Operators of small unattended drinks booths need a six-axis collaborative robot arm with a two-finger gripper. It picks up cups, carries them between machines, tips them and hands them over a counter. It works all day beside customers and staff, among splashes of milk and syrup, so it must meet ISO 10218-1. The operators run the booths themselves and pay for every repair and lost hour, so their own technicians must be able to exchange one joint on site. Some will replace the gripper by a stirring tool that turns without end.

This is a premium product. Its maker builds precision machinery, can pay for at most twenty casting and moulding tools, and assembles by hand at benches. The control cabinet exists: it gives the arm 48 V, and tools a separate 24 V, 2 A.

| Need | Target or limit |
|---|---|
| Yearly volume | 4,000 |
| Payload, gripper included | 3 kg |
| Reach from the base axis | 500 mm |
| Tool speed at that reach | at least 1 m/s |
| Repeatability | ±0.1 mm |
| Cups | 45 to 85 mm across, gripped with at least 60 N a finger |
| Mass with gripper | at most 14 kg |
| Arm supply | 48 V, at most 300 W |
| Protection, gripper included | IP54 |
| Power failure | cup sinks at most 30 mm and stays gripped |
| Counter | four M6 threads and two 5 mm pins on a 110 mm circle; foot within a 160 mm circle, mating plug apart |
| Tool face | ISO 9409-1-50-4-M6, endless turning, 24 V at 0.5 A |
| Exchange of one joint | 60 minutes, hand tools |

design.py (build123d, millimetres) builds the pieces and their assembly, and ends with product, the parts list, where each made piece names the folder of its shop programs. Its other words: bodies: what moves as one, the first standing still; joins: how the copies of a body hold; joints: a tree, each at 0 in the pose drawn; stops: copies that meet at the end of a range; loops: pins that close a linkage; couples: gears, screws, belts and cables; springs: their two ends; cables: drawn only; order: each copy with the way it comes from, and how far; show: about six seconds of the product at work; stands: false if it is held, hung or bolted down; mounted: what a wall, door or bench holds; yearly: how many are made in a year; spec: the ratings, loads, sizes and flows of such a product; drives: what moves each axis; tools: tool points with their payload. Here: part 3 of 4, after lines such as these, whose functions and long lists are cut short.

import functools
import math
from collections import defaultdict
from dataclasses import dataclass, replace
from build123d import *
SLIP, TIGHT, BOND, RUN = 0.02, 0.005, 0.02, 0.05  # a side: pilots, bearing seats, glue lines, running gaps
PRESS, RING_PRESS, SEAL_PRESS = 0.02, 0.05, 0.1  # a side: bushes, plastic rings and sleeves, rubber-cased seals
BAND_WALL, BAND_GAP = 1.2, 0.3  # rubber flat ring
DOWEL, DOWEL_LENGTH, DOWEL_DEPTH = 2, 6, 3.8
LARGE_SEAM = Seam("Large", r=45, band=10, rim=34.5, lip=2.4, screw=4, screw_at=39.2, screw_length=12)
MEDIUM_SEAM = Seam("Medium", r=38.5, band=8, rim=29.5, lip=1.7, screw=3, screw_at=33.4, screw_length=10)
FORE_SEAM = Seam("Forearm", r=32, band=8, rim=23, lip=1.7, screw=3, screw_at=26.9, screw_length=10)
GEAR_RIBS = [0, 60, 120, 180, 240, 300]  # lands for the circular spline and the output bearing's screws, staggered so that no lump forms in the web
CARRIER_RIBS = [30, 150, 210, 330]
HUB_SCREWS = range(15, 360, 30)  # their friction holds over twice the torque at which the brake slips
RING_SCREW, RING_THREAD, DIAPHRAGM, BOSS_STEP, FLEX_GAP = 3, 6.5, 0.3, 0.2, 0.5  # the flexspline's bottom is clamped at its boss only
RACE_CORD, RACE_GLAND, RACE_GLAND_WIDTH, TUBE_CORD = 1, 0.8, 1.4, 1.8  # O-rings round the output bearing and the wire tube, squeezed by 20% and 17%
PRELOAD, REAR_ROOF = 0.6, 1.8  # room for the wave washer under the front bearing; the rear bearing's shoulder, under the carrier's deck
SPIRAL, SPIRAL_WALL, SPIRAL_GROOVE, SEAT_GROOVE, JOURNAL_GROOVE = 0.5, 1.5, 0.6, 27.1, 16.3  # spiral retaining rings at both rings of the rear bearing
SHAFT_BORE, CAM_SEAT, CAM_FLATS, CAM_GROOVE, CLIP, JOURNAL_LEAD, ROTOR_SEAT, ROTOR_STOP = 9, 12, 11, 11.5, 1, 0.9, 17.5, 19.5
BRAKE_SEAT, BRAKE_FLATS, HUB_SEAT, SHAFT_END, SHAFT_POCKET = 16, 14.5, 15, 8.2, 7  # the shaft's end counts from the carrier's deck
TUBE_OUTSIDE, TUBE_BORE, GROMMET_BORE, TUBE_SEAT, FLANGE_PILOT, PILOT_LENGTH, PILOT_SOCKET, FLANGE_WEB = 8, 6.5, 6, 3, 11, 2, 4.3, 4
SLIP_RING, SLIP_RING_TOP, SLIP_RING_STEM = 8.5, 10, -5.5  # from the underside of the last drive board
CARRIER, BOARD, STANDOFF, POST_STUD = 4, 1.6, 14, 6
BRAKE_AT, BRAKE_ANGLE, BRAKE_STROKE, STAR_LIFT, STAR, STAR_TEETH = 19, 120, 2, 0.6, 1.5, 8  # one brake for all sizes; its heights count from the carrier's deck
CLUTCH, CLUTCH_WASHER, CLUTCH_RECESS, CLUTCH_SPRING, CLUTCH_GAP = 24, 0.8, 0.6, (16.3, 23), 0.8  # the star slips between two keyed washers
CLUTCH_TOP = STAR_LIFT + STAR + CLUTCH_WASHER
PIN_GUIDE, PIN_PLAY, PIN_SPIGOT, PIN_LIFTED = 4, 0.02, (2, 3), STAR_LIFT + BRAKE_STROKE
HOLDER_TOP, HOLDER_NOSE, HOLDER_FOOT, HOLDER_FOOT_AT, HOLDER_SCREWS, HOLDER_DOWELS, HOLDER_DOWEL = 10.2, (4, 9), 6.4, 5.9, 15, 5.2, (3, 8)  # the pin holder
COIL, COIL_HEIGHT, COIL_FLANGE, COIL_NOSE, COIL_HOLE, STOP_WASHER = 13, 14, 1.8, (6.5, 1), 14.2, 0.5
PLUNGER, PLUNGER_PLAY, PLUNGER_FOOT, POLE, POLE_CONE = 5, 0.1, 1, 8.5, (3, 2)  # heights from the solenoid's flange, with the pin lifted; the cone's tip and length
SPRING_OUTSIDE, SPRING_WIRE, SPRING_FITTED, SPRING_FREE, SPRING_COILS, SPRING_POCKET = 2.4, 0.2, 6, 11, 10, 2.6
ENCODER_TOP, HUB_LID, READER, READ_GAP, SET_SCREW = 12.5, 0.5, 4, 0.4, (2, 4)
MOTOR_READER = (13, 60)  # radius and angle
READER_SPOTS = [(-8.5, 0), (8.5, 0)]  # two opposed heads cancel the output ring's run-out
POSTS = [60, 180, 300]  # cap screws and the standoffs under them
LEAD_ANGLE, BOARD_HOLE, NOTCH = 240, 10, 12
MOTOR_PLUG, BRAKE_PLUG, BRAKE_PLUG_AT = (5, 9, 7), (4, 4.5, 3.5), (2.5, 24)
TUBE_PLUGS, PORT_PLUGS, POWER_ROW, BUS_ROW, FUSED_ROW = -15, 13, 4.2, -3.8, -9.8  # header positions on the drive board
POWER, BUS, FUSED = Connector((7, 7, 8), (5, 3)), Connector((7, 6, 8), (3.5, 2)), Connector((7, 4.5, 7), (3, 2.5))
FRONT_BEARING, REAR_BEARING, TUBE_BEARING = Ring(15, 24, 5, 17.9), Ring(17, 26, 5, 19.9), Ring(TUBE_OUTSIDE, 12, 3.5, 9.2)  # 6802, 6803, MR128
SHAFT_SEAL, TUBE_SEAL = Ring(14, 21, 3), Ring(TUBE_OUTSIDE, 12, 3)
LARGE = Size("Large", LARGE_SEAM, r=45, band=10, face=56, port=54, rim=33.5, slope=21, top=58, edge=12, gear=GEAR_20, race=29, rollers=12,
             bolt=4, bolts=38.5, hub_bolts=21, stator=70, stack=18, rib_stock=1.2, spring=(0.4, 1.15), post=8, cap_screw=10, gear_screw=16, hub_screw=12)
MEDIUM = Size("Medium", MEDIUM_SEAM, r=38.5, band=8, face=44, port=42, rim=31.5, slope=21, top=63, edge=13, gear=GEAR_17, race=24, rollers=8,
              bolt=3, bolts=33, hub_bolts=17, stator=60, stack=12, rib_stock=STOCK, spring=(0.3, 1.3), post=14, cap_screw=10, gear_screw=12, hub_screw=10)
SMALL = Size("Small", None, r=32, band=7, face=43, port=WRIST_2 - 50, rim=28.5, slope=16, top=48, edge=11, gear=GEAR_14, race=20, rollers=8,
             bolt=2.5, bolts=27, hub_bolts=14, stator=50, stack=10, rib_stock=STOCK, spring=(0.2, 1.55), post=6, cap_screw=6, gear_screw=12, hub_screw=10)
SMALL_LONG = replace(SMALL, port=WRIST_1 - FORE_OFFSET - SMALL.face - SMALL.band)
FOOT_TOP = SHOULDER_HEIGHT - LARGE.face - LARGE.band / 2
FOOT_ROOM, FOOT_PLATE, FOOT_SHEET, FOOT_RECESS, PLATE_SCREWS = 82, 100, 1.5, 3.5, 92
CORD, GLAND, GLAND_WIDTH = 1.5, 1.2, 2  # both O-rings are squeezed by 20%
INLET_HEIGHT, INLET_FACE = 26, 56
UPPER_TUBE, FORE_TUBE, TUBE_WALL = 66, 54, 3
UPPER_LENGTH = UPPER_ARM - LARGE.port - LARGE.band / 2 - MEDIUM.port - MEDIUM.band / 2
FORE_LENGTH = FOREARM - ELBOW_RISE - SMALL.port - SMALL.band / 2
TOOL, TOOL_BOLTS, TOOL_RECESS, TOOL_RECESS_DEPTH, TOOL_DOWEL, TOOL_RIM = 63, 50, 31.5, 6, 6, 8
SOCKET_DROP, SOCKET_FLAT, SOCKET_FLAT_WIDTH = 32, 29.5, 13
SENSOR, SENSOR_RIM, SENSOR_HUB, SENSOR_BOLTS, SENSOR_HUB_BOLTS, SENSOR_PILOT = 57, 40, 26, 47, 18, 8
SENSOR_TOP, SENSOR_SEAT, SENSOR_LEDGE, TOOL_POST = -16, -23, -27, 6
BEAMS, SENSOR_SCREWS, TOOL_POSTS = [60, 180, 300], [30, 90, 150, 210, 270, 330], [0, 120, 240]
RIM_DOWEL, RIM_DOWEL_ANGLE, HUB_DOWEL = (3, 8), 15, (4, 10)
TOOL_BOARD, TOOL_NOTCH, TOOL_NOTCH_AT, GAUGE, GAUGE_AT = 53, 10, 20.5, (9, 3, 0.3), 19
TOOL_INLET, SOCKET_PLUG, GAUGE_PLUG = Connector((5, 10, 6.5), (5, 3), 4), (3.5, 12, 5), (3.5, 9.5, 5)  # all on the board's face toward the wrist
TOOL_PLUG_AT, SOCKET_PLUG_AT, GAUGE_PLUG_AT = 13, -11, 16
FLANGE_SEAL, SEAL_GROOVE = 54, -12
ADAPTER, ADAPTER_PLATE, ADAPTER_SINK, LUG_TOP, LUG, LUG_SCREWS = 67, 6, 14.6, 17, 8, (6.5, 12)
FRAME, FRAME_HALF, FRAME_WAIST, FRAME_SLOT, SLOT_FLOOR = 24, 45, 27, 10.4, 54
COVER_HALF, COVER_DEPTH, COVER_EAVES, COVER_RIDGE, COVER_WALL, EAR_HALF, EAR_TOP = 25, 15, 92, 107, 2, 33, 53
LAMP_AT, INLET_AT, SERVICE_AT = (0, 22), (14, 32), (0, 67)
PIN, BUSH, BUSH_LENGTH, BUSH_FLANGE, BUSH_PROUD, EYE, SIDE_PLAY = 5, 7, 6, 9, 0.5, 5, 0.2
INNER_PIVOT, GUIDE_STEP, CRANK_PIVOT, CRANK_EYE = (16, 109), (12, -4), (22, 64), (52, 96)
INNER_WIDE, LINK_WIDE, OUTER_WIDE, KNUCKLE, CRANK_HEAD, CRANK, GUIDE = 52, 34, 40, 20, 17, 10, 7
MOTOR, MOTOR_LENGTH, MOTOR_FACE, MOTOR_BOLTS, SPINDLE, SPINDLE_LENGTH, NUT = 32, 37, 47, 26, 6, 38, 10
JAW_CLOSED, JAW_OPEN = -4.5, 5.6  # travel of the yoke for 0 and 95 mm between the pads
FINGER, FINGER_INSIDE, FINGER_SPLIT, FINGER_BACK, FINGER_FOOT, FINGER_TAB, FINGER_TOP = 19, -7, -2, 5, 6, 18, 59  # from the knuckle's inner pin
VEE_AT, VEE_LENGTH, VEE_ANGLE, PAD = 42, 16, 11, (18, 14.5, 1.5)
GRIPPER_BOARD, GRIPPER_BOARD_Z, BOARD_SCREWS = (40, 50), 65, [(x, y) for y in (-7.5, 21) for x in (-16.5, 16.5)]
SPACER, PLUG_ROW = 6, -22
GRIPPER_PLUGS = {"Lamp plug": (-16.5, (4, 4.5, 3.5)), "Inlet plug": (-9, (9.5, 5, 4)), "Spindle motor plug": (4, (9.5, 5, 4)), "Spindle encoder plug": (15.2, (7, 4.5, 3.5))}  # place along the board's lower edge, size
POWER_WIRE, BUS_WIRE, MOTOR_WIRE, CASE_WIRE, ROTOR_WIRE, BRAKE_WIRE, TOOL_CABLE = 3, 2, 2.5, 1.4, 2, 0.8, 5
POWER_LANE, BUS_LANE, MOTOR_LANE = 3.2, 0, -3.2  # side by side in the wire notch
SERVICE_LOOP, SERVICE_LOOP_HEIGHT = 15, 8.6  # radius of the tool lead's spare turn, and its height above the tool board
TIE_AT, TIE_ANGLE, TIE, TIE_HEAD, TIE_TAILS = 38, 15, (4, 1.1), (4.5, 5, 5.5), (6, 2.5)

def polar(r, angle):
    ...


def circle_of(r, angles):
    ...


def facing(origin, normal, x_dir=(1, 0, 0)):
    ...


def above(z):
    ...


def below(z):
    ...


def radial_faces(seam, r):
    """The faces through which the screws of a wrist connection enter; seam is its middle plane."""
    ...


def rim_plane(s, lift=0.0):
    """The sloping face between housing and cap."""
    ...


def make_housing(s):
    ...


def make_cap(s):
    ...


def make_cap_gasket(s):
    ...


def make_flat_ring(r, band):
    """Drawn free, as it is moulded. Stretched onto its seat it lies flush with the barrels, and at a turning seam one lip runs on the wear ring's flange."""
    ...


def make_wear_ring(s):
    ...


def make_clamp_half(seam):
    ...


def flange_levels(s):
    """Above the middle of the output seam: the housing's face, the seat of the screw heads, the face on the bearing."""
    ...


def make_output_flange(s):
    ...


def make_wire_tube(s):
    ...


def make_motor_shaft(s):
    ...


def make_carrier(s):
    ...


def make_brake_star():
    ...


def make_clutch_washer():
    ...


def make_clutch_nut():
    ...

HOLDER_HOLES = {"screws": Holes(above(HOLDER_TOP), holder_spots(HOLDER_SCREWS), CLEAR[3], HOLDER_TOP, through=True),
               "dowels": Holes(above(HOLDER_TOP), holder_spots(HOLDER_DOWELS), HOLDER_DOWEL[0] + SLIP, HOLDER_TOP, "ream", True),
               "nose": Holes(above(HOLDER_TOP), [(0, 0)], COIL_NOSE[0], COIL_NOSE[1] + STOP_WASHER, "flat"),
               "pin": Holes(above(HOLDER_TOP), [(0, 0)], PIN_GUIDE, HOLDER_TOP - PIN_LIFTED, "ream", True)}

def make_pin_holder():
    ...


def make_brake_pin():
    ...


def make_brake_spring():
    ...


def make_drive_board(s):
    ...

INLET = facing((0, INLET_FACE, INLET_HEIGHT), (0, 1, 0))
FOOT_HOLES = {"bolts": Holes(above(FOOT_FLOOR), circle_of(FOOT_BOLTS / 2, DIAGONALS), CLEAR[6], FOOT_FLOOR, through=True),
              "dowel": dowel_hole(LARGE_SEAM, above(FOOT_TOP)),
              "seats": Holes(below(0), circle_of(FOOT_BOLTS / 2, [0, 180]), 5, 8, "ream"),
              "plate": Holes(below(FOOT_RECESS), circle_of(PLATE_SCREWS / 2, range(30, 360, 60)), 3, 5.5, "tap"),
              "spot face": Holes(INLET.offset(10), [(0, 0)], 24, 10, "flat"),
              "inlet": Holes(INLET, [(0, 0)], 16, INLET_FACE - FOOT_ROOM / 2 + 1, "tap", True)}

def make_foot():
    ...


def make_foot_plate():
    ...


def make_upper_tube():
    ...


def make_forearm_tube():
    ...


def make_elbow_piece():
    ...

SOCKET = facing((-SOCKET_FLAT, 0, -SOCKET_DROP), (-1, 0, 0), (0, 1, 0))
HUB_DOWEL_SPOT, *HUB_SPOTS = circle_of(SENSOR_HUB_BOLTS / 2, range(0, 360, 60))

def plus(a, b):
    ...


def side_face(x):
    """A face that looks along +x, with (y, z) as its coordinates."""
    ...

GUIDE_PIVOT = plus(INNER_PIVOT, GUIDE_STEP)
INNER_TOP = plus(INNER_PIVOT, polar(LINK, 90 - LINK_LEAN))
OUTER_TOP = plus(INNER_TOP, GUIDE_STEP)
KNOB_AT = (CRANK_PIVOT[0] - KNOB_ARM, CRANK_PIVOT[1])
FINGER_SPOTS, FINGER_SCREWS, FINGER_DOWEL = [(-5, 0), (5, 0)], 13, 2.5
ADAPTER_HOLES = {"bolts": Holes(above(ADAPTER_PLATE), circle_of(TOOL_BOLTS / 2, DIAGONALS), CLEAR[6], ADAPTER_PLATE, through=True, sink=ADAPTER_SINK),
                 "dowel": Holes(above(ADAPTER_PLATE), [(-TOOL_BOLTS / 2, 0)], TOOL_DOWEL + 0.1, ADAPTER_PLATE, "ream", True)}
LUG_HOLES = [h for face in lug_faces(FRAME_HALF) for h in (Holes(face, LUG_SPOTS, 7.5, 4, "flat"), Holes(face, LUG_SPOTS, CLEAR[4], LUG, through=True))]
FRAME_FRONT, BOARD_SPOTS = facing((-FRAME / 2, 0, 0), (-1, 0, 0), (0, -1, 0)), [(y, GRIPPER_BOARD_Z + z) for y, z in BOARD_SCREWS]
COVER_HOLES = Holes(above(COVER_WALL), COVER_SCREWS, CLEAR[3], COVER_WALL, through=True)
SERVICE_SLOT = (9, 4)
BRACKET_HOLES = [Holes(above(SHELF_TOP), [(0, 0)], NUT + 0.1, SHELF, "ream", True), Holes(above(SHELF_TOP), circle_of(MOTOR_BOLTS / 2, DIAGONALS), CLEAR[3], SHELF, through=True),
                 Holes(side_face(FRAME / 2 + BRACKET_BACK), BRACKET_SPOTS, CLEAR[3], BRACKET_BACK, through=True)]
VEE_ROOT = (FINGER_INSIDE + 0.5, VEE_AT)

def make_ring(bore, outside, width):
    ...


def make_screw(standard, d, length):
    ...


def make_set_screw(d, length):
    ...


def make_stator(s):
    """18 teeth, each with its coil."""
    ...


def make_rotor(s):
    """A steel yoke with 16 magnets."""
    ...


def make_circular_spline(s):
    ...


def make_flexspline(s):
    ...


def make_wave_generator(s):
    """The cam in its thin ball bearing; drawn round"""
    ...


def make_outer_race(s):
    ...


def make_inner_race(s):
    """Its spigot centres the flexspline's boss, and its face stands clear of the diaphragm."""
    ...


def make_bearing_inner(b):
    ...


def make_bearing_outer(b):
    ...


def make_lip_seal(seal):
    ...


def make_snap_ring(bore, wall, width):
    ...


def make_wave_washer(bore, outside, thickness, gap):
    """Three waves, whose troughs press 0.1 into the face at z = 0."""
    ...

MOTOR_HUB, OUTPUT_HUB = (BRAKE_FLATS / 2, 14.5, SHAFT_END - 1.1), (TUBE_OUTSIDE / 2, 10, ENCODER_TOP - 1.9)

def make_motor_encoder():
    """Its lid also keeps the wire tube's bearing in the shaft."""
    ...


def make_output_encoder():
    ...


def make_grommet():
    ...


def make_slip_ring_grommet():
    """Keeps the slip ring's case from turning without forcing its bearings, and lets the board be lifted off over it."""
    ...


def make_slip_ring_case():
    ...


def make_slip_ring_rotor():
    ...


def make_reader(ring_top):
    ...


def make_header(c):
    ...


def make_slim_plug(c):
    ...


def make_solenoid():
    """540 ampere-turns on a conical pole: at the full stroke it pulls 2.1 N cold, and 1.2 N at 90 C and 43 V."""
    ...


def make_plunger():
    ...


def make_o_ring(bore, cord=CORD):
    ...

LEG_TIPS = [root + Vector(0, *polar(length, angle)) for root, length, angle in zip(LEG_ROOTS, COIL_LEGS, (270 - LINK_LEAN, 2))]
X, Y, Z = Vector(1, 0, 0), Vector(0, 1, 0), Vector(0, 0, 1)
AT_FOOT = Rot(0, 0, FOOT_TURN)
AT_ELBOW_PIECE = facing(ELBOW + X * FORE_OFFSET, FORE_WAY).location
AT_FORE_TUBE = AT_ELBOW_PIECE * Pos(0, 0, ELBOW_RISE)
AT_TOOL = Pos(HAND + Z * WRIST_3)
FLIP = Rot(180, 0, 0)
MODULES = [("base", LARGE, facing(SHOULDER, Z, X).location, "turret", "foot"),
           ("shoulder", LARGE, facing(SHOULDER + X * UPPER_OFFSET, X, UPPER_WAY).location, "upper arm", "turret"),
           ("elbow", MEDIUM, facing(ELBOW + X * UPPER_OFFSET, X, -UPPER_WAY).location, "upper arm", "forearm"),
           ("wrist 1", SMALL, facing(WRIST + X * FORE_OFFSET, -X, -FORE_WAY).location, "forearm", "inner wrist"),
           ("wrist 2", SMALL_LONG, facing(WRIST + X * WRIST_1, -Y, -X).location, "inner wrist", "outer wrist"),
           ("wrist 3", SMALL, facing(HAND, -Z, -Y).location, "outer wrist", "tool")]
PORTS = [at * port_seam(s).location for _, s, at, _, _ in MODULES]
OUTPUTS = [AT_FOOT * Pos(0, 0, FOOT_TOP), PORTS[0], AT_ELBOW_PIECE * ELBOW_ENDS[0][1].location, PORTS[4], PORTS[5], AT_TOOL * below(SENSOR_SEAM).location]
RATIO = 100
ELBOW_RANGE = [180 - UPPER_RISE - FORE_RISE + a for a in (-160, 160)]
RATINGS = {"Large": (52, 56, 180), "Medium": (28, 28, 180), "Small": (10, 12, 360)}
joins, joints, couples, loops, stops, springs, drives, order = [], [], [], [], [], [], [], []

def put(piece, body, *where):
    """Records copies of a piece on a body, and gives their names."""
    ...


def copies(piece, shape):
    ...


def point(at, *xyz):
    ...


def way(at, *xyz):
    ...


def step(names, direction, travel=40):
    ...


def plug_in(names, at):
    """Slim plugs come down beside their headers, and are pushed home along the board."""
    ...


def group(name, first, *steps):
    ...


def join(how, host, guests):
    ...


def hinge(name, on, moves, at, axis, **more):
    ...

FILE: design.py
def build_module(k):
    """One joint module as it is built on the bench, without its cap. Gives the plugs that go in once the arm is wired."""
    joint, s, at, link, output = MODULES[k]
    motor, brake, out = f"{joint} rotor", f"{joint} brake pin", OUTPUTS[k] * Pos(0, 0, s.face + s.band / 2)
    up, down, pin_at = way(at, 0, 0, 1), way(at, 0, 0, -1), at * Rot(0, 0, BRAKE_ANGLE) * Pos(BRAKE_AT, 0, s.z_deck)
    level = lambda z, frame=at: frame * Pos(0, 0, z)
    pattern = lambda r, angles, z, frame=at: [frame * Pos(x, y, z) for x, y in circle_of(r, angles)]

    housing = put("Long-port housing" if s is SMALL_LONG else f"{s.name} housing", link, at)
    seal = put("Lip seal", link, level(s.z_web))
    front = put("Bearing outer ring", link, level(s.z_front)) + put("Bearing inner ring", motor, level(s.z_front))
    rear = put("Rear bearing outer ring", link, level(s.z_rear)) + put("Rear bearing inner ring", motor, level(s.z_rear))
    stator, rotor = put(f"{s.name} stator", link, level(s.z_stack)), put(f"{s.name} rotor", motor, level(s.z_stack))
    shaft = put(f"{s.name} motor shaft", motor, at)
    preload = put("Preload spring", link, level(s.z_preload))
    seat_ring, journal_ring = put("Seat retaining ring", link, level(s.z_rear - SPIRAL)), put("Journal retaining ring", motor, level(s.z_roof))
    carrier = put(f"{s.name} carrier", link, level(s.z_seat))
    carrier_screws = put("Carrier screw", link, *pattern(s.bolts, CARRIER_RIBS, s.z_deck))

    g = s.gear
    spline, cup, cam = put(f"{s.name} circular spline", link, at), put(f"{s.name} flexspline", output, out), put(f"{s.name} wave generator", motor, at)
    spline_screws = put(f"{s.name} spline screw", link, *[p * FLIP for p in pattern(g.ring_circle / 2, g.ring_angles, s.z_ring - g.ring_width)])
    cup_screws = put(f"{s.name} cup screw", output, *pattern(g.boss_circle / 2, g.boss_angles, s.z_cup + g.boss_width, out))
    cam_clip = put("Cam snap ring", motor, level(s.z_cam - CLIP))
    races = put(f"{s.name} outer race", link, at) + put(f"{s.name} inner race", output, out)
    gear_screws = put(f"{s.name} gear screw", link, *[p * FLIP for p in pattern(s.bolts, GEAR_RIBS, s.z_heads)])
    race_seal, pilot_seal = put(f"{s.name} race seal", link, level(s.z_gland)), put("Pilot seal", output, level(s.z_rollers + (PILOT_LENGTH + PILOT_SOCKET) / 2, out))
    wear_ring = put(f"{s.name} wear ring", link, level(-s.face))
    flange = put(f"{s.name} output flange", output, OUTPUTS[k])
    flange_screws = put(f"{s.name} flange screw", output, *[p * FLIP for p in pattern(s.hub_bolts, HUB_SCREWS, s.z_rollers - FLANGE_WEB, out)])
    tube, end = put(f"{s.name} wire tube", output, level(s.z_rollers - TUBE_SEAT, out)), s.z_deck + SHAFT_END
    tube_seal = put("Tube seal", motor, level(end - SHAFT_POCKET))
    steady = put("Tube bearing outer ring", motor, level(end - TUBE_BEARING.width)) + put("Tube bearing inner ring", output, level(end - TUBE_BEARING.width))
    endless = joint == "wrist 3"
    grommets = put("Grommet", output, level(s.z_rollers - FLANGE_WEB, out), *([] if endless else [level(s.z_deck + ENCODER_TOP) * FLIP]))

    plates = put("Clutch washer", motor, level(s.z_star - CLUTCH_WASHER), level(s.z_star + STAR))
    washer = put(f"{s.name} clutch spring", motor, level(s.z_deck + CLUTCH_TOP))
    star = put("Brake star", f"{joint} brake star", level(s.z_star) * Rot(0, 0, BRAKE_ANGLE + 180 / STAR_TEETH))
    nut = put("Clutch nut", motor, level(s.z_deck + CLUTCH_TOP + CLUTCH_GAP))
    deck = level(s.z_deck) * Rot(0, 0, 180)  # the set screws face the rim's low side, where a straight key reaches them
    motor_ring, output_ring = put("Motor encoder ring", motor, deck), put("Output encoder ring", output, deck)
    set_screws = [put("Hub set screw", body, deck * facing((tip + SET_SCREW[1], 0, z), X, Y).location) for body, (tip, _, z) in ((motor, MOTOR_HUB), (output, OUTPUT_HUB))]
    standoffs = put("Standoff", link, *pattern(s.posts, POSTS, s.z_deck))
    board = put(f"{s.name} drive board", link, level(s.z_board))
    readers = put("Encoder reader", link, *[at * Pos(x, y, s.z_board) * FLIP for x, y in READER_SPOTS])
    readers += put("Motor encoder reader", link, at * Rot(0, 0, MOTOR_READER[1]) * Pos(MOTOR_READER[0], 0, s.z_board) * FLIP)
    on_board = lambda piece, *spots: put(piece, link, *[at * Pos(x, y, s.z_board + BOARD) for x, y in spots])
    power, bus = ([(x, y) for x in (PORT_PLUGS, TUBE_PLUGS)] for y in (POWER_ROW, BUS_ROW))
    fused = [(TUBE_PLUGS, FUSED_ROW)] * endless
    headers = (on_board("Power header", *power) + on_board("Bus header", *bus) + on_board("Slip ring header", *fused)
               + on_board("Motor plug", polar(s.lead, LEAD_ANGLE)) + on_board("Brake plug", BRAKE_PLUG_AT))
    plugs = on_board("Power plug", *power[:2 - endless]) + on_board("Bus plug", *bus) + on_board("Slip ring plug", *fused)
    holder, stop = put("Pin holder", link, pin_at), put("Plunger stop", link, level(HOLDER_TOP - HOLDER_HOLES["nose"].depth, pin_at))
    dowels = put("Brake dowel", link, *[pin_at * Pos(x, y, -CARRIER) for x, y in HOLDER_HOLES["dowels"].spots])
    brake_screws = put("Brake screw", link, *[pin_at * p * Pos(0, 0, COIL_FLANGE) for p in HOLDER_HOLES["screws"].places])
    coil, plunger = put("Brake solenoid", link, level(HOLDER_TOP, pin_at)), put("Solenoid plunger", brake, level(HOLDER_TOP, pin_at))
    spring_foot = HOLDER_TOP + POLE - SPRING_FITTED / 2
    spring, pin = put("Brake spring", link, level(spring_foot, pin_at)), put("Brake pin", brake, level(PIN_LIFTED, pin_at))
    posts = put(f"{s.name} cap post", link, *pattern(s.posts, POSTS, s.z_board + BOARD))
    slip_ring = put("Slip ring case", link, level(s.z_board)) + put("Slip ring rotor", output, level(s.z_board)) if endless else []
    collar = put("Slip ring grommet", link, level(s.z_board)) if endless else []

    join("press", housing, seal + wear_ring)
    join("press", shaft, front[1:] + rear[1:] + tube_seal + steady[:1])  # one flat sleeve pushes both rings of the tube's bearing home
    join("press", tube, steady[1:] + grommets + slip_ring[1:])
    join("glue", plunger, pin)
    join("glue", housing, stator)
    join("glue", shaft, rotor)
    join("glue", shaft, cam)  # a removable retaining compound fills the play at the flats, so that they drive without backlash
    join("glue", tube, flange)
    join("press", collar, slip_ring[:1])
    join("snap", board, collar)
    join("glue", carrier, rear[:1])  # retaining compound
    join("snap", carrier, seat_ring)
    join("snap", shaft, journal_ring + cam_clip)
    join("press", carrier, dowels)
    join("solder", board, readers + headers)

    housing_turns = k < 2
    rated, peak, speed = RATINGS[s.name]
    limits = {} if endless else {"range": ELBOW_RANGE if joint == "elbow" else [-360, 360]}
    hinge(joint, *((output, link) if housing_turns else (link, output)), point(at, 0, 0, s.z_rollers + s.rollers / 2), up, **limits)
    hinge(motor, link, motor, point(at, 0, 0, s.z_stack), up)
    couples.append({"follows": motor, "drive": joint, "ratio": RATIO if housing_turns else -RATIO, "between": cam + cup, "unit": True})
    drives.append({"joint": joint, "by": stator + rotor, "rated": rated, "peak": peak, "speed": speed, "brake": True})
    # The dry clutch is bedded in, set by its nut to slip at 0.6, 0.35 or 0.16 N m by size (98, 57 or 26 N at a friction of 0.3), and locked with threadlocker.
    # That holds 60, 35 or 16 N m at the joint; with the gear's losses a stop puts 80, 47 or 21 N m through gears whose repeated peaks are 107, 70 and 36.
    hinge(f"{joint} slip clutch", motor, f"{joint} brake star", point(at, 0, 0, s.z_star + STAR / 2), up, holds_by=plates[1:] + star)
    # drawn under power: the solenoid holds the pin above the star, and the spring drops it between the teeth
    joints.append({"name": f"{joint} brake", "type": "slide", "on": link, "moves": brake, "at": point(pin_at, 0, 0, HOLDER_TOP / 2), "axis": up, "range": [-BRAKE_STROKE, 0]})
    stops.extend([{"joint": f"{joint} brake", "at": -BRAKE_STROKE, "between": plunger + stop}, {"joint": f"{joint} brake", "at": 0, "between": plunger + coil}])
    springs.append({"copy": spring[0], "from": [link, point(pin_at, 0, 0, spring_foot + SPRING_FITTED)], "to": [brake, point(pin_at, 0, 0, spring_foot)]})
    drives.append({"joint": f"{joint} brake", "by": coil + plunger, "rated": 1.2, "peak": 2, "speed": 100})  # the motor first eases the star off the pin

    aside = way(deck, 1, 0, 0)
    order.extend([group(f"{joint} carrier", carrier, step(dowels, up), step(rear, down), step(seat_ring, down)),
                  group(motor + " set", shaft, step(rotor, down), step(front, down), step([f"@{joint} carrier"], up), step(journal_ring, up), step(tube_seal, up)),  # the rear bearing is pressed on by its inner ring
                  group(f"{joint} output bearing", races, step(cup, up), step(cup_screws, up)),
                  group(f"{joint} flange", flange, step(tube, up), step(grommets[:1], down), step(pilot_seal, up, 110)),
                  group(f"{joint} plunger", plunger, step(pin, down)),
                  group(f"{joint} board", board, step(readers, down), step(headers, up)),
                  group(f"{joint} module", housing, step(stator, up, 70), step(preload, up, 70), step([f"@{motor} set"], up, 100), step(carrier_screws, up, 50),
                        step(seal, down, 50), step(spline, down, 50), step(spline_screws, down, 60), step(cam, down, 50), step(cam_clip, down, 50), {"put": race_seal, "in_place": "opened"},
                        step([f"@{joint} output bearing"], down, 50), step(gear_screws, down), step(wear_ring, down), step([f"@{joint} flange"], down, 110), step(flange_screws, down),
                        step(steady, up), step(plates[:1], up), step(star, up), step(plates[1:], up), step(washer, up), step(nut, up),
                        step(motor_ring, up), step(set_screws[0], aside), step(output_ring, up), step(set_screws[1], aside), *[step([grommet], up) for grommet in grommets[1:]],
                        step(holder, up), step(stop, up), step([f"@{joint} plunger"], up), step(spring, up), step(coil, up), step(brake_screws, up),
                        step(standoffs, up), step([f"@{joint} board"], up), step(posts, up), *[step(slip_ring, up), step(collar, up)] * endless)])
    return plugs


def close_seam(seam, at, link, male, *rims):
    """Sets the male piece on the seam at, fastens it, and pulls the flat ring over it."""
    up = way(at, 0, 0, 1)
    if seam:
        order.append(step(put("Dowel", link, at * Pos(seam.dowel, 0, -DOWEL_LENGTH / 2)), up, 10))
    order.append(step(male, up, 20))
    if seam:
        halves = [at, at * Rot(0, 0, 180)]
        for half in halves:
            clamp = put(f"{seam.name} clamp half", link, half)
            join("clamp", clamp, rims)
            order.append(step(clamp, way(half, 0, 1, 0)))
        order.extend(step(put(f"Clamp screw M{seam.screw}x{seam.screw_length}", link, half * facing((seam.screw_at, seam.head_seat, 0), Y).location), way(half, 0, 1, 0), 30) for half in halves)
    else:
        order.extend(step(put("Wrist screw", link, face.location), way(face.location, 0, 0, 1), 10) for face in radial_faces(Plane(at), SMALL.r - BAND_WALL - 0.15))
    flat_ring = put(f"{seam.name if seam else 'Small'} flat ring", link, at)
    order.append({"put": flat_ring, "in_place": "opened"})  # a closed ring: it waits on the barrel, and is stretched into the seam


def build_arm():
    foot = put("Foot", "foot", AT_FOOT)
    under = AT_FOOT * below(FOOT_RECESS).location
    order.extend([group("foot", foot, step(put("Arm connector", "foot", AT_FOOT * INLET.location), way(AT_FOOT, 0, 1, 0)),
                        step(put("Foot seal", "foot", under * Pos(0, 0, -GLAND / 2)), [0, 0, -1]), step(put("Foot plate", "foot", under), [0, 0, -1]),
                        step(put("Button screw M3x6", "foot", *[under * Pos(x, y, FOOT_SHEET) for x, y in FOOT_HOLES["plate"].spots]), [0, 0, -1])), {"put": ["@foot"]}])
    module_plugs = [build_module(k) for k in range(len(MODULES))]
    close_seam(LARGE_SEAM, OUTPUTS[0], "foot", ["@base module"], "Foot-1", "Large output flange-1")
    close_seam(LARGE_SEAM, OUTPUTS[1], "turret", ["@shoulder module"], "Large housing-1", "Large output flange-2")
    close_seam(LARGE_SEAM, PORTS[1], "upper arm", put("Upper tube", "upper arm", PORTS[1]), "Large housing-2", "Upper tube-1")
    close_seam(MEDIUM_SEAM, PORTS[1] * Pos(0, 0, UPPER_LENGTH), "upper arm", ["@elbow module"], "Upper tube-1", "Medium housing-1")
    close_seam(MEDIUM_SEAM, OUTPUTS[2] * FLIP, "forearm", put("Elbow piece", "forearm", AT_ELBOW_PIECE), "Medium output flange-1", "Elbow piece-1")
    close_seam(FORE_SEAM, AT_FORE_TUBE, "forearm", put("Forearm tube", "forearm", AT_FORE_TUBE), "Elbow piece-1", "Forearm tube-1")
    close_seam(None, AT_FORE_TUBE * Pos(0, 0, FORE_LENGTH), "forearm", ["@wrist 1 module"])
    close_seam(None, OUTPUTS[3] * FLIP, "inner wrist", ["@wrist 2 module"])
    close_seam(None, OUTPUTS[4] * FLIP, "outer wrist", ["@wrist 3 module"])
    build_sensor_flange()
    close_seam(None, OUTPUTS[5] * FLIP, "tool", ["@sensor flange"])
    for (_, s, at, link, _), plugs in zip(MODULES, module_plugs):
        up = way(at, 0, 0, 1)
        order.extend([plug_in(plugs, at), step(put(f"{s.name} cap gasket", link, at * rim_plane(s).location), up), step(put(f"{s.name} cap", link, at), up),
                      step(put(f"Sealing screw M3x{s.cap_screw}", link, *[at * Pos(x, y, s.z_well) for x, y in circle_of(s.posts, POSTS)]), up, 20)])


def on_tool(piece, *where):
    return put(piece, "tool", *[AT_TOOL * place for place in where or [Pos()]])


TOOL_BOARD_Z = SENSOR_LEDGE - TOOL_POST - BOARD  # its face with the plugs and tall parts, 7.5 clear of the wrist's output flange
TOOL_BOARD_FACE = below(TOOL_BOARD_Z).location


def build_sensor_flange():
    up, down = [0, 0, 1], [0, 0, -1]
    under = lambda r, angles, z: [Pos(x, y, z) * FLIP for x, y in circle_of(r, angles)]
    sensor, board = on_tool("Sensor body"), on_tool("Tool board", TOOL_BOARD_FACE * Pos(0, 0, -BOARD))
    # Each beam reads its axial and its tangential force by a full bridge. The bending grids lie near both ends of the beam: 0.8 microstrain and 4 microvolts a newton on the tool.
    gauges = [on_tool(piece, *[Rot(0, 0, a) * face.location * Pos(GAUGE_AT, 0) for a in BEAMS])
              for piece, face in (("Bending gauge", above(SENSOR_TOP - 1)), ("Shear gauge", below(SENSOR_SEAT)))]
    inlet = TOOL_BOARD_FACE * Pos(TOOL_PLUG_AT, 0) * Rot(0, 0, 180)
    plugs = (on_tool("Tool header", inlet) + on_tool("Socket plug", TOOL_BOARD_FACE * Pos(SOCKET_PLUG_AT, 0))
             + on_tool("Gauge plug", *[TOOL_BOARD_FACE * Rot(0, 0, a) * Pos(GAUGE_PLUG_AT, 0) for a in BEAMS]))
    housing, socket = on_tool("Sensor housing"), on_tool("M8 socket", SOCKET.location)
    hub_dowel = on_tool("Hub dowel", Pos(*HUB_DOWEL_SPOT, SENSOR_TOP - HUB_DOWEL[1] / 2))
    rim_dowel = on_tool("Rim dowel", Pos(*polar(SENSOR_BOLTS / 2, RIM_DOWEL_ANGLE), SENSOR_LEDGE))
    join("glue", sensor, gauges[0] + gauges[1])
    join("press", sensor, hub_dowel)
    join("press", housing, rim_dowel)
    join("glue", housing, socket)  # a sealant locks its thread
    join("solder", board, plugs)
    order.extend([group("sensor", sensor, step(hub_dowel, up), step(gauges[0], up), step(gauges[1], down), step(on_tool("Tool flange"), up),
                        step(on_tool("Screw M4x12", *[Pos(x, y, SENSOR_SEAT) * FLIP for x, y in HUB_SPOTS]), down),
                        {"put": on_tool("Flange seal", Pos(0, 0, SEAL_GROOVE - GLAND_WIDTH / 2)), "in_place": "opened"}),  # stretched over the skirt
                  group("tool board", board, step(plugs, down)),
                  group("sensor flange", housing, step(rim_dowel, up), step(["@sensor"], up), step(on_tool("Screw M3x10", *under(SENSOR_BOLTS / 2, SENSOR_SCREWS, SENSOR_LEDGE)), down),
                        step(socket, [-1, 0, 0]), step(on_tool("Socket cap", SOCKET.offset(1).location), [-1, 0, 0]),
                        step(on_tool("Tool board post", *under(SENSOR_BOLTS / 2, TOOL_POSTS, SENSOR_LEDGE)), down), step(["@tool board"], down),
                        step(on_tool("Button screw M3x6", *under(SENSOR_BOLTS / 2, TOOL_POSTS, TOOL_BOARD_Z)), down), plug_in(on_tool("Tool plug", inlet), AT_TOOL * inlet))])


FRONT, REAR = FRAME_FRONT.location, side_face(FRAME / 2).location
GRIPPER_INLET = FRONT * Pos(-INLET_AT[0], INLET_AT[1], COVER_DEPTH)
SERVICE_SOCKET = (8.2, 3.1, COVER_DEPTH - SPACER - BOARD - 1)


def make_service_socket():
    with BuildPart() as socket:
        with BuildSketch():
            SlotOverall(*SERVICE_SOCKET[:2], rotation=90)
        extrude(amount=SERVICE_SOCKET[2])
    return socket.part


def make_service_stopper():
    with BuildPart() as stopper:  # its skirt fills the cover's slot round the socket
        with BuildSketch():
            SlotOverall(SERVICE_SLOT[0] + 3, SERVICE_SLOT[1] + 3, rotation=90)
        extrude(amount=1)
        with BuildSketch():
            SlotOverall(SERVICE_SLOT[0] + 2 * SEAL_PRESS, SERVICE_SLOT[1] + 2 * SEAL_PRESS, rotation=90)
            SlotOverall(SERVICE_SOCKET[0] + 2 * RUN, SERVICE_SOCKET[1] + 2 * RUN, rotation=90, mode=Mode.SUBTRACT)
        extrude(amount=-COVER_WALL)
    return stopper.part


def build_finger(side, turn):
    """One finger: a crank drives the outer link, and the inner and guide links carry the knuckle in parallel. Gives its steps on the bench."""
    at = AT_TOOL * Rot(0, 0, turn)
    crank, outer, inner, guide, jaw = (f"{side} {name}" for name in ("crank", "outer link", "inner link", "guide link", "jaw"))
    along, back, outward, up = way(at, 1, 0, 0), way(at, -1, 0, 0), way(at, 0, 1, 0), [0, 0, 1]
    on_pin = lambda pivot, x: at * side_face(x).location * Pos(*pivot)
    standing = lambda a, b: at * facing((0, *a), (0, b[0] - a[0], b[1] - a[1])).location
    bushes = lambda body, pivots, width: [put("Flanged bush", body, *[on_pin(p, x) * side for p in pivots]) for x, side in ((width / 2, Pos()), (-width / 2, FLIP))]
    middle_bush = lambda body, *pivots: put("Bush", body, *[on_pin(p, -BUSH_LENGTH / 2) for p in pivots])

    def pinned(body, pivot, width):
        pin = put(f"Pivot pin {width}", body, on_pin(pivot, 0))
        screws = put("Button screw M3x6", body, on_pin(pivot, width / 2 + RUN), on_pin(pivot, -width / 2 - RUN) * FLIP)
        join("glue", pin, screws)  # threadlocker
        return [step(pin, along, 60), step(screws[:1], along), step(screws[1:], back)]

    tip_at = at * Pos(0, *INNER_TOP)
    arm, bar, knuckle = put("Crank", crank, at), put("Guide link", guide, standing(GUIDE_PIVOT, OUTER_TOP)), put("Knuckle", jaw, tip_at)
    tip = put("Fingertip", jaw, tip_at)
    tab = tip_at * facing((0, FINGER_BACK, FINGER_SCREWS), Y).location
    dowel = put("Finger dowel", jaw, tab * Pos(0, 0, FINGER_INSIDE - FINGER_BACK + 1))
    pad_places = [tip_at * facing((0, *plus(VEE_ROOT, polar(VEE_LENGTH - PAD[1] / 2, w * (90 + VEE_ANGLE)))), (0, *polar(1, 180 + w * VEE_ANGLE))).location for w in (1, -1)]
    pads = put("Grip pad", jaw, *pad_places)
    in_frame, in_eye, in_knuckle = bushes("tool", [INNER_PIVOT], FRAME), bushes(crank, [CRANK_EYE], CRANK_HEAD), bushes(jaw, [INNER_TOP, OUTER_TOP], KNUCKLE)
    in_hub, in_bar = middle_bush(crank, CRANK_PIVOT), middle_bush(guide, GUIDE_PIVOT, OUTER_TOP)
    axles = put("Frame pin", "tool", on_pin(CRANK_PIVOT, -FRAME / 2), on_pin(GUIDE_PIVOT, -FRAME / 2))
    join("press", ["Gripper frame-1"], in_frame[0] + in_frame[1] + axles)
    # The two bushes that turn on the m6 frame pins are burnished to 5.02 H7 after they are pressed in
    join("press", arm, in_eye[0] + in_eye[1] + in_hub)
    join("press", bar, in_bar)
    join("press", knuckle, in_knuckle[0] + in_knuckle[1])
    join("press", tip, dowel)
    join("glue", tip, pads)

    spring = put("Finger spring", inner, tip_at)
    springs.append({"copy": spring[0], "from": [inner, point(tip_at, *LEG_TIPS[0])], "to": [jaw, point(tip_at, *LEG_TIPS[1])]})

    order.extend([group(crank, arm, step(in_eye[0] + in_hub, along), step(in_eye[1], back)), group(guide, bar, step(in_bar, along)),
                  group(f"{side} fingertip", tip, step(dowel, outward), *[step([pad], way(place, 0, 0, 1)) for pad, place in zip(pads, pad_places)]),
                  group(jaw, knuckle, step(in_knuckle[0], along), step(in_knuckle[1], back), step([f"@{side} fingertip"], way(at, 0, -1, 0)),
                        step(put("Screw M3x10", jaw, *[tab * Pos(x, y, -2) for x, y in FINGER_SPOTS]), outward))])
    link_at = standing(INNER_PIVOT, INNER_TOP)
    steps = [step(in_frame[0], along), step(in_frame[1], back), step([f"@{crank}"], outward), step([f"@{guide}"], up), step(axles, along),
             step(put("Inner link", inner, link_at), up), *pinned(inner, INNER_PIVOT, INNER_WIDE), step(spring, way(link_at, 0, 0, 1)),
             step(put("Outer link", outer, standing(CRANK_EYE, OUTER_TOP)), outward), *pinned(outer, CRANK_EYE, OUTER_WIDE),
             step([f"@{jaw}"], up), *pinned(inner, INNER_TOP, LINK_WIDE), *pinned(outer, OUTER_TOP, LINK_WIDE)]

    for body, on, pivot in ((crank, "tool", CRANK_PIVOT), (outer, crank, CRANK_EYE), (inner, "tool", INNER_PIVOT), (guide, "tool", GUIDE_PIVOT), (jaw, inner, INNER_TOP)):
        hinge(body, on, body, point(at, 0, *pivot), along)
    loops.append({"between": ["yoke", crank], "type": "slot", "at": point(at, 0, *KNOB_AT), "axis": along, "along": outward})
    loops.extend({"between": [outer, body], "at": point(at, 0, *OUTER_TOP), "axis": along} for body in (guide, jaw))
    return steps


def build_gripper():
    up, down, front, rear = [0, 0, 1], [0, 0, -1], [-1, 0, 0], [1, 0, 0]
    motor, bracket = on_tool("Gripper motor", Pos(0, 0, MOTOR_FACE)), on_tool("Motor bracket")
    spindle = put("Gripper spindle", "spindle", AT_TOOL * Pos(0, 0, MOTOR_FACE))
    yoke, nut = (put(piece, "yoke", AT_TOOL * Pos(0, 0, KNOB_AT[1])) for piece in ("Yoke", "Spindle nut"))
    board, service = on_tool("Gripper board", FRONT * Pos(0, GRIPPER_BOARD_Z, SPACER)), on_tool("Service socket", FRONT * Pos(*SERVICE_AT, SPACER + BOARD))
    on_board = lambda piece, z: step(on_tool(piece, *[FRONT * Pos(x, GRIPPER_BOARD_Z + y, z) for x, y in BOARD_SCREWS]), front)
    cover, lamp = on_tool("Front cover", FRONT), on_tool("Status lamp", FRONT * Pos(*LAMP_AT, COVER_DEPTH - COVER_WALL))
    dowel = on_tool("Tool dowel", Pos(-TOOL_BOLTS / 2, 0, -5))
    socket, plug_at = on_tool("M8 socket", GRIPPER_INLET), GRIPPER_INLET * Pos(0, 0, 1)
    join("press", ["Tool flange-1"], dowel)  # m6 in the standard's H7 is only a tap fit, and the front cover shuts the dowel in
    plugs = [on_tool(piece, FRONT * Pos(x, GRIPPER_BOARD_Z + PLUG_ROW, SPACER + BOARD))[0] for piece, (x, _) in GRIPPER_PLUGS.items()]
    join("solder", board, service + plugs)
    join("glue", cover, lamp + socket)
    stopper = on_tool("Service stopper", FRONT * Pos(*SERVICE_AT, COVER_DEPTH))
    join("press", cover, stopper)
    join("glue", yoke, nut)  # locks its thread
    joints.append({"name": "grip", "type": "slide", "on": "tool", "moves": "yoke", "at": point(AT_TOOL, 0, 0, KNOB_AT[1]), "axis": up, "range": [JAW_CLOSED, JAW_OPEN]})
    hinge("spindle", "tool", "spindle", point(AT_TOOL, 0, 0, MOTOR_FACE), up)
    couples.append({"follows": "spindle", "drive": "grip", "ratio": -360, "between": spindle + nut, "unit": True})
    # Rated thrust: 0.03 N m through the unit's 15:1 gearbox (80%) and its screw of 1 mm lead (36%) gives 800 N; 7200 rpm gives 8 mm a second.
    # At the rated thrust each jaw presses with 45 N on 6 mm, 90 N on a 56 mm cup and 145 N when wide open; the board limits the current to 160 N a jaw. A stroke takes 1.25 s.
    drives.append({"joint": "grip", "by": motor + spindle, "rated": 800, "peak": 2000, "speed": 8, "brake": True})  # no brake: the lead screw locks itself

    fingers = build_finger("far", 0) + build_finger("near", 180)
    order.extend([group("spindle drive", bracket, step(motor + spindle, down, 50), step(on_tool("Motor screw", *BRACKET_HOLES[1].places), up), step(yoke, up), step(nut, up)),
                  group("gripper board", board, step(service + plugs, front)),
                  group("front cover", cover, step(lamp, rear, 15), step(socket, front)),
                  group("gripper", on_tool("Gripper frame"), step(["@spindle drive"], rear), step(on_tool("Screw M3x8", *BRACKET_HOLES[2].places), rear), *fingers,
                        on_board("Spacer", 0), step(["@gripper board"], front), on_board("Screw M3x12", SPACER + BOARD), step(["@front cover"], front), step(on_tool("Rear cover", REAR), rear),
                        *[step(on_tool("Button screw M3x6", *[side * p for p in COVER_HOLES.places]), w) for side, w in ((FRONT, front), (REAR, rear))], step(stopper, front)),
                  step(dowel, up), step(on_tool("Adapter"), up), step(on_tool("Adapter screw", *[p * Pos(0, 0, 1.12 * 6 - ADAPTER_SINK / 2) for p in ADAPTER_HOLES["bolts"].places]), up),
                  step(["@gripper"], up), *[step(on_tool("Screw M4x10", *[p * Pos(0, 0, -h.depth) for p in h.places]), list(h.face.z_dir)) for h in LUG_HOLES[::2]],
                  step(on_tool("Angle plug", plug_at) + on_tool("Plug nut", plug_at), front)])


AT_TIE = AT_FORE_TUBE * Pos(0, 0, TIE_AT) * Rot(0, 0, TIE_ANGLE)
TIE_LOOP = AT_TIE * Pos((FORE_TUBE + TOOL_CABLE) / 2, 0)
TIE_STOP = TIE_LOOP * Pos(1.7, 0, 8.5) * Rot(0, 22, 0)


def build_ties():
    strap, stop = put("Forearm tie", "forearm", AT_TIE), put("Cable tie", "forearm", TIE_STOP * Rot(0, 0, 10))
    join("tie", ["Forearm tube-1"], strap)
    order.extend({"put": tie, "in_place": "tied"} for tie in (strap, stop))


def run(body, at, *spots):
    """Points of a cable on one body, each with the cable's direction there."""
    return [[body, point(at, *xyz), way(at, *direction)] for xyz, direction in spots]


def backward(points):
    return [[body, xyz, [-v for v in direction]] for body, xyz, direction in points[::-1]]


def harness(d, c, row, lane, y, finish):
    """One pair of wires from board to board. Each length is finished and tested with both its plugs, and is drawn through as its seam is closed or opened. lane, y: where it lies in the wire tubes and notches."""
    bend = 10

    def through_tube(k):
        _, s, at, link, _ = MODULES[k]
        mouth, tail = s.z_board + BOARD + c.height, TUBE_PLUGS + c.tail
        return run(link, at, ((tail, row, mouth), (-tail, lane - row, 0)), ((0, lane, mouth - bend), -Z), ((0, lane, s.z_cup), -Z))

    def through_port(k):
        _, s, at, link, _ = MODULES[k]
        mouth = s.z_board + BOARD + c.height
        straight = [((s.riser - bend, (row + y) / 2, mouth), X)] if s.seam else []
        return run(link, at, ((PORT_PLUGS + c.tail, row, mouth), X), *straight, ((s.riser, y, mouth - bend), -Z), ((s.channel, y, bend + 0.5), -Z), ((s.channel + bend, lane, 0.5), X))

    leaving = lambda k: run(MODULES[k][4], OUTPUTS[k], ((0, -lane, flange_levels(MODULES[k][1])[1] + 8), -Z))
    in_foot = run("foot", AT_FOOT, ((lane, FOOT_ROOM / 2, INLET_HEIGHT), -Y), ((0, -lane, FOOT_TOP - 20), Z))
    in_elbow = run("forearm", AT_ELBOW_PIECE, ((30, -lane, 0), -X), ((0, -lane, 35), Z))
    lengths = [in_foot + backward(through_tube(0)[:2] + leaving(0)),
               through_port(0) + backward(through_tube(1)),
               through_port(1) + backward(through_port(2)),
               through_tube(2)[:2] + leaving(2) + in_elbow + backward(through_port(3)),
               through_tube(3) + backward(through_port(4)),
               through_tube(4) + backward(through_port(5))]
    return [{"d": d, "finish": finish, "through": points} for points in lengths]


def slip_ring_leads():
    """The case's two pairs curl round it to their plugs. The rotor's four cores take a spare turn in the output flange's recess,
    which lets the sensor flange be held 60 mm off the wrist while its plug is put in or taken out."""
    _, s, at, link, output = MODULES[5]
    mouth, r, loop, high = s.z_board + BOARD + BUS.height, SLIP_RING / 2, SERVICE_LOOP, SERVICE_LOOP_HEIGHT
    around = lambda radius, angle, z, inward=0: ((*polar(radius, angle), z), (*polar(1, angle + 90 + inward), 0))
    power = run(link, at, ((TUBE_PLUGS + FUSED.tail, FUSED_ROW, mouth), X), around(-FUSED_ROW, -90, mouth), around(r + 3.5, -10, mouth, 20), around(r, 60, mouth, 40))
    bus = run(link, at, ((TUBE_PLUGS + BUS.tail, BUS_ROW, mouth), (1, -0.3, 0)), around(r + 2.5, -90, mouth, 5), around(r, -15, mouth, 25))
    spare = run("tool", AT_TOOL * TOOL_BOARD_FACE, ((0, 0, high + 4.5), -Z), ((-0.5, 6.5, high - 2), Y), ((-7.5, 13, high - 0.7), (-1, -0.1, 0.15)), *[around(loop, a, high) for a in (180, 270, 360)],
                ((8, 11.5, high - 1), (-1, 0.1, -0.35)), ((2, 6.5, TOOL_INLET.height + 0.7), (0, -1, -0.15)), ((TOOL_PLUG_AT - TOOL_INLET.tail, 0, TOOL_INLET.height), X))
    rotor = run(output, at, ((0, 0, s.z_board + SLIP_RING_STEM), -Z), ((0, 0, s.z_cup), -Z)) + spare
    return [{"d": d, "finish": f"{colour} rubber", "through": points} for d, colour, points in ((CASE_WIRE, "red", power), (CASE_WIRE, "white", bus), (ROTOR_WIRE, "black", rotor))]

def brake_lead(s, at, link):
    """From the top of the solenoid, over the board to its plug."""
    out = polar(1, 30)
    start = plus(polar(BRAKE_AT, BRAKE_ANGLE), polar(COIL / 2, 30))
    return run(link, at, ((*start, s.z_deck + HOLDER_TOP + COIL_HEIGHT - 1), (*out, 0)), ((*BRAKE_PLUG_AT, s.z_board + BOARD + BRAKE_PLUG[2] + 0.8), -Z))


def motor_lead(s, at, link):
    """From the end winding up the wire notch, and over the board to a plug that a finger reaches once the cap is off."""
    mouth, (x, y) = s.z_board + BOARD + 5, polar(s.lead, LEAD_ANGLE)
    return run(link, at, ((s.stator / 2 - 2.6, MOTOR_LANE, s.z_stack + s.stack + 1.3), (1, 0, 0.3)), ((s.riser, MOTOR_LANE, s.z_deck + 2.5), Z), ((s.riser, MOTOR_LANE, mouth - 9), Z),
               ((s.riser - 7.2, MOTOR_LANE - 5.4, mouth), (-0.8, -0.6, 0)), ((x + MOTOR_PLUG[0] / 2, y, mouth), -X))


def local_leads():
    """Motor and brake leads, and the short leads in the sensor flange and the gripper; each ends in a plug."""
    lead = lambda d, points: {"d": d, "finish": "black rubber", "through": points}
    leads = [lead(d, path(s, at, link)) for _, s, at, link, _ in MODULES for d, path in ((MOTOR_WIRE, motor_lead), (BRAKE_WIRE, brake_lead))]
    notch, mouth, plug = TOOL_NOTCH_AT + 1.5, TOOL_BOARD_Z - 4, GAUGE_PLUG_AT + GAUGE_PLUG[0] / 2
    for a in BEAMS:
        for side, z in ((1, SENSOR_TOP - 0.7), (-1, SENSOR_SEAT - 0.3)):
            leads.append(lead(0.5, run("tool", AT_TOOL * Rot(0, 0, a), ((GAUGE_AT - 2, side * 1.5, z), side * Y), ((GAUGE_AT - 2, side * 3.7, z - 2.2), -Z), ((GAUGE_AT - 1.5, side * 3.7, SENSOR_LEDGE), (0.4, 0, -1)),
                                       ((notch, side * 3, TOOL_BOARD_Z + 1), -Z), ((plug, side * 2.5, mouth), -X))))
    leads.append(lead(1, run("tool", AT_TOOL, ((5 - SOCKET_FLAT, 0, -SOCKET_DROP), X), ((-notch + 0.6, 0, TOOL_BOARD_Z - 0.6), -Z), ((-notch + 0.6, 0, mouth), -Z),
                             ((-GAUGE_PLUG_AT - 1, 0, mouth - 3.2), X), ((SOCKET_PLUG_AT, 0, mouth - 1.8), (1, 0, 0.7)))))
    front = AT_TOOL * FRONT
    into = lambda piece, x=0: ((GRIPPER_PLUGS[piece][0] + x, GRIPPER_BOARD_Z + PLUG_ROW - GRIPPER_PLUGS[piece][1][1] / 2, SPACER + BOARD + 1.8), Y)
    # the loops of these leads let the front cover be laid aside while they are plugged
    leads.append(lead(1.5, run("tool", front, ((-INLET_AT[0], INLET_AT[1], COVER_DEPTH - 5), -Z), ((-16, 26, 4), (-0.3, -1, 0)), ((-18, 17, 4), -Y), ((-12.5, 11, 5), X), ((-8, 17, 7), Y), into("Inlet plug"))))
    for side in (-0.5, 0.5):
        leads.append(lead(0.8, run("tool", front, ((*plus(LAMP_AT, (side, 0)), COVER_DEPTH - COVER_WALL - 1), (0, -1, -0.6)), ((-10, 11 - side, 10.5), -X), ((-20.5 - side, 20, 9.5), Y),
                                   ((-20.3 - side, 32, 8.5), Y), into("Lamp plug", -side))))
    for start, piece in ((1, "Spindle motor plug"), (3, "Spindle encoder plug")):
        leads.append(lead(1.5, run("tool", front, ((start, 18, MOTOR / 2 - FRAME / 2 - 0.3), (0, 1, 0.6)), into(piece))))
    return leads


def gripper_cable():
    """From the angle plug, in a slack loop round the wrist, through the tie on the forearm, and down beside the foot."""
    free = lambda body, *spots: [[body, list(spot)] for spot in spots]
    return {"d": TOOL_CABLE, "finish": "black rubber", "through": [
        *run("tool", AT_TOOL * GRIPPER_INLET, ((0, -25, 17), -Y)), *free("outer wrist", (76, -19, 390)),
        *free("forearm", (52, -34, 362), (20, -55, 332), (3, -62, 293), (11, -62, 257), (36, -62, 233), (68, -62, 234), (87, -68, 270)),
        *free("inner wrist", (89, -76, 325), (91, -88, 348), (93, -113, 358), (93, -139, 348), (91, -152, 324)), *free("forearm", (82, -158, 280)),
        *run("forearm", TIE_STOP, ((0, 0, 0), -Z)), *run("forearm", TIE_LOOP, ((0, 0, 0), -Z), ((0, 21, -22), Y)), *free("upper arm", (44, -115, 158)),
        *free("turret", (34, -74, 145), (5, -62, 132), (-32, -56, 126)), *free("foot", (-65, -35, 127), (-82, 15, 125), (-62, 52, 104), (-47, 47, 74), (-48, 44, 40), (-52, 48, 3))]}


build_arm()
build_gripper()
build_ties()

if __name__ == "__main__":
    assembly = Compound(children=[
        *copies("Foot", make_foot()),  # Foot
        *copies("Foot plate", make_foot_plate()),  # Foot plate
        *copies("Upper tube", make_upper_tube()),  # Upper tube
        *copies("Elbow piece", make_elbow_piece()),  # Elbow piece
        *copies("Forearm tube", make_forearm_tube()),  # Forearm tube
        *copies("Long-port housing", make_housing(SMALL_LONG)),  # Long-port housing
        *copies("Large housing", make_housing(LARGE)),  # Large housing
        *copies("Large cap", make_cap(LARGE)),  # Large cap
        *copies("Large cap gasket", make_cap_gasket(LARGE)),  # Large cap gasket
        *copies("Large wear ring", make_wear_ring(LARGE)),  # Large wear ring
        *copies("Large output flange", make_output_flange(LARGE)),  # Large output flange
        *copies("Large wire tube", make_wire_tube(LARGE)),  # Large wire tube
        *copies("Large motor shaft", make_motor_shaft(LARGE)),  # Large motor shaft
        *copies("Large carrier", make_carrier(LARGE)),  # Large carrier
        *copies("Large drive board", make_drive_board(LARGE)),  # Large drive board
        *copies("Large stator", make_stator(LARGE)),  # Large stator
        *copies("Large rotor", make_rotor(LARGE)),  # Large rotor
        *copies("Large circular spline", make_circular_spline(LARGE)),  # Large circular spline
        *copies("Large flexspline", make_flexspline(LARGE)),  # Large flexspline
        *copies("Large wave generator", make_wave_generator(LARGE)),  # Large wave generator
        *copies("Large outer race", make_outer_race(LARGE)),  # Large outer race
        *copies("Large inner race", make_inner_race(LARGE)),  # Large inner race
        *copies("Large flat ring", make_flat_ring(LARGE.r, LARGE.band)),  # Large flat ring
        *copies("Large race seal", make_o_ring(2 * LARGE.gear_bore, RACE_CORD)),  # Large race seal
        *copies("Large clutch spring", make_wave_washer(*CLUTCH_SPRING, LARGE.spring[0], CLUTCH_GAP)),  # Large clutch spring
        *copies("Large gear screw", make_screw("ISO4762", LARGE.bolt, LARGE.gear_screw)),  # Large gear screw
        *copies("Large flange screw", make_screw("ISO4762", LARGE.bolt, LARGE.hub_screw)),  # Large flange screw
        *copies("Large spline screw", make_screw("ISO4762", RING_SCREW, LARGE.gear.ring_screw)),  # Large spline screw
        *copies("Large cup screw", make_screw("ISO4762", *LARGE.gear.boss_screw)),  # Large cup screw
        *copies("Medium housing", make_housing(MEDIUM)),  # Medium housing
        *copies("Medium cap", make_cap(MEDIUM)),  # Medium cap
        *copies("Medium cap gasket", make_cap_gasket(MEDIUM)),  # Medium cap gasket
        *copies("Medium wear ring", make_wear_ring(MEDIUM)),  # Medium wear ring
        *copies("Medium output flange", make_output_flange(MEDIUM)),  # Medium output flange
        *copies("Medium wire tube", make_wire_tube(MEDIUM)),  # Medium wire tube
        *copies("Medium motor shaft", make_motor_shaft(MEDIUM)),  # Medium motor shaft
        *copies("Medium carrier", make_carrier(MEDIUM)),  # Medium carrier
        *copies("Medium drive board", make_drive_board(MEDIUM)),  # Medium drive board
        *copies("Medium stator", make_stator(MEDIUM)),  # Medium stator
        *copies("Medium rotor", make_rotor(MEDIUM)),  # Medium rotor
        *copies("Medium circular spline", make_circular_spline(MEDIUM)),  # Medium circular spline
        *copies("Medium flexspline", make_flexspline(MEDIUM)),  # Medium flexspline
        *copies("Medium wave generator", make_wave_generator(MEDIUM)),  # Medium wave generator
        *copies("Medium outer race", make_outer_race(MEDIUM)),  # Medium outer race
        *copies("Medium inner race", make_inner_race(MEDIUM)),  # Medium inner race
        *copies("Medium flat ring", make_flat_ring(MEDIUM.r, MEDIUM.band)),  # Medium flat ring
        *copies("Medium race seal", make_o_ring(2 * MEDIUM.gear_bore, RACE_CORD)),  # Medium race seal
        *copies("Medium clutch spring", make_wave_washer(*CLUTCH_SPRING, MEDIUM.spring[0], CLUTCH_GAP)),  # Medium clutch spring
        *copies("Medium gear screw", make_screw("ISO4762", MEDIUM.bolt, MEDIUM.gear_screw)),  # Medium gear screw
        *copies("Medium flange screw", make_screw("ISO4762", MEDIUM.bolt, MEDIUM.hub_screw)),  # Medium flange screw
        *copies("Medium spline screw", make_screw("ISO4762", RING_SCREW, MEDIUM.gear.ring_screw)),  # Medium spline screw
        *copies("Medium cup screw", make_screw("ISO4762", *MEDIUM.gear.boss_screw)),  # Medium cup screw
        *copies("Small housing", make_housing(SMALL)),  # Small housing
        *copies("Small cap", make_cap(SMALL)),  # Small cap
        *copies("Small cap gasket", make_cap_gasket(SMALL)),  # Small cap gasket
        *copies("Small wear ring", make_wear_ring(SMALL)),  # Small wear ring
        *copies("Small output flange", make_output_flange(SMALL)),  # Small output flange
        *copies("Small wire tube", make_wire_tube(SMALL)),  # Small wire tube
        *copies("Small motor shaft", make_motor_shaft(SMALL)),  # Small motor shaft
        *copies("Small carrier", make_carrier(SMALL)),  # Small carrier
        *copies("Small drive board", make_drive_board(SMALL)),  # Small drive board
        *copies("Small stator", make_stator(SMALL)),  # Small stator
        *copies("Small rotor", make_rotor(SMALL)),  # Small rotor
        *copies("Small circular spline", make_circular_spline(SMALL)),  # Small circular spline
        *copies("Small flexspline", make_flexspline(SMALL)),  # Small flexspline
        *copies("Small wave generator", make_wave_generator(SMALL)),  # Small wave generator
        *copies("Small outer race", make_outer_race(SMALL)),  # Small outer race
        *copies("Small inner race", make_inner_race(SMALL)),  # Small inner race
        *copies("Small flat ring", make_flat_ring(SMALL.r, SMALL.band)),  # Small flat ring
        *copies("Small race seal", make_o_ring(2 * SMALL.gear_bore, RACE_CORD)),  # Small race seal
        *copies("Small clutch spring", make_wave_washer(*CLUTCH_SPRING, SMALL.spring[0], CLUTCH_GAP)),  # Small clutch spring
        *copies("Small gear screw", make_screw("ISO4762", SMALL.bolt, SMALL.gear_screw)),  # Small gear screw
        *copies("Small flange screw", make_screw("ISO4762", SMALL.bolt, SMALL.hub_screw)),  # Small flange screw
        *copies("Small spline screw", make_screw("ISO4762", RING_SCREW, SMALL.gear.ring_screw)),  # Small spline screw
        *copies("Small cup screw", make_screw("ISO4762", *SMALL.gear.boss_screw)),  # Small cup screw
        *copies("Forearm flat ring", make_flat_ring(FORE_SEAM.r, FORE_SEAM.band)),  # Forearm flat ring
        *copies("Large clamp half", make_clamp_half(LARGE_SEAM)),  # Large clamp half
        *copies("Medium clamp half", make_clamp_half(MEDIUM_SEAM)),  # Medium clamp half
        *copies("Forearm clamp half", make_clamp_half(FORE_SEAM)),  # Forearm clamp half
        *copies("Brake star", make_brake_star()),  # Brake star
        *copies("Pin holder", make_pin_holder()),  # Pin holder
        *copies("Brake pin", make_brake_pin()),  # Brake pin
        *copies("Brake spring", make_brake_spring()),  # Brake spring
        *copies("Brake solenoid", make_solenoid()),  # Brake solenoid
        *copies("Solenoid plunger", make_plunger()),  # Solenoid plunger
        *copies("Clutch washer", make_clutch_washer()),  # Clutch washer
        *copies("Clutch nut", make_clutch_nut()),  # Clutch nut
        *copies("Plunger stop", make_ring(PIN_GUIDE + 0.2, COIL_NOSE[0] - 0.1, STOP_WASHER)),  # Plunger stop
        *copies("Seat retaining ring", make_snap_ring(SEAT_GROOVE - 2 * SPIRAL_WALL, SPIRAL_WALL, SPIRAL)),  # Seat retaining ring
        *copies("Journal retaining ring", make_snap_ring(JOURNAL_GROOVE, SPIRAL_WALL, SPIRAL)),  # Journal retaining ring
        *copies("Cam snap ring", make_snap_ring(CAM_GROOVE, 2, CLIP)),  # Cam snap ring
        *copies("Bearing outer ring", make_bearing_outer(FRONT_BEARING)),  # Bearing outer ring
        *copies("Bearing inner ring", make_bearing_inner(FRONT_BEARING)),  # Bearing inner ring
        *copies("Rear bearing outer ring", make_bearing_outer(REAR_BEARING)),  # Rear bearing outer ring
        *copies("Rear bearing inner ring", make_bearing_inner(REAR_BEARING)),  # Rear bearing inner ring
        *copies("Tube bearing outer ring", make_bearing_outer(TUBE_BEARING)),  # Tube bearing outer ring
        *copies("Tube bearing inner ring", make_bearing_inner(TUBE_BEARING)),  # Tube bearing inner ring
        *copies("Preload spring", make_wave_washer(FRONT_BEARING.outside - 4, FRONT_BEARING.outside - 0.4, 0.25, PRELOAD)),  # Preload spring
        *copies("Pilot seal", make_o_ring(TUBE_OUTSIDE, TUBE_CORD)),  # Pilot seal
        *copies("Lip seal", make_lip_seal(SHAFT_SEAL)),  # Lip seal
        *copies("Tube seal", make_lip_seal(TUBE_SEAL)),  # Tube seal
        *copies("Hub set screw", make_set_screw(*SET_SCREW)),  # Hub set screw
        *copies("Motor encoder ring", make_motor_encoder()),  # Motor encoder ring
        *copies("Output encoder ring", make_output_encoder()),  # Output encoder ring
        *copies("Grommet", make_grommet()),  # Grommet
        *copies("Slip ring case", make_slip_ring_case()),  # Slip ring case
        *copies("Slip ring grommet", make_slip_ring_grommet()),  # Slip ring grommet
        *copies("Slip ring rotor", make_slip_ring_rotor()),  # Slip ring rotor
        *copies("Encoder reader", make_reader(ENCODER_TOP)),  # Encoder reader
        *copies("Motor encoder reader", make_reader(SHAFT_END + HUB_LID)),  # Motor encoder reader
        *copies("Slip ring header", make_header(FUSED)),  # Slip ring header
        *copies("Slip ring plug", make_slim_plug(FUSED)),  # Slip ring plug
        *copies("Power header", make_header(POWER)),  # Power header
        *copies("Power plug", make_slim_plug(POWER)),  # Power plug
        *copies("Bus header", make_header(BUS)),  # Bus header
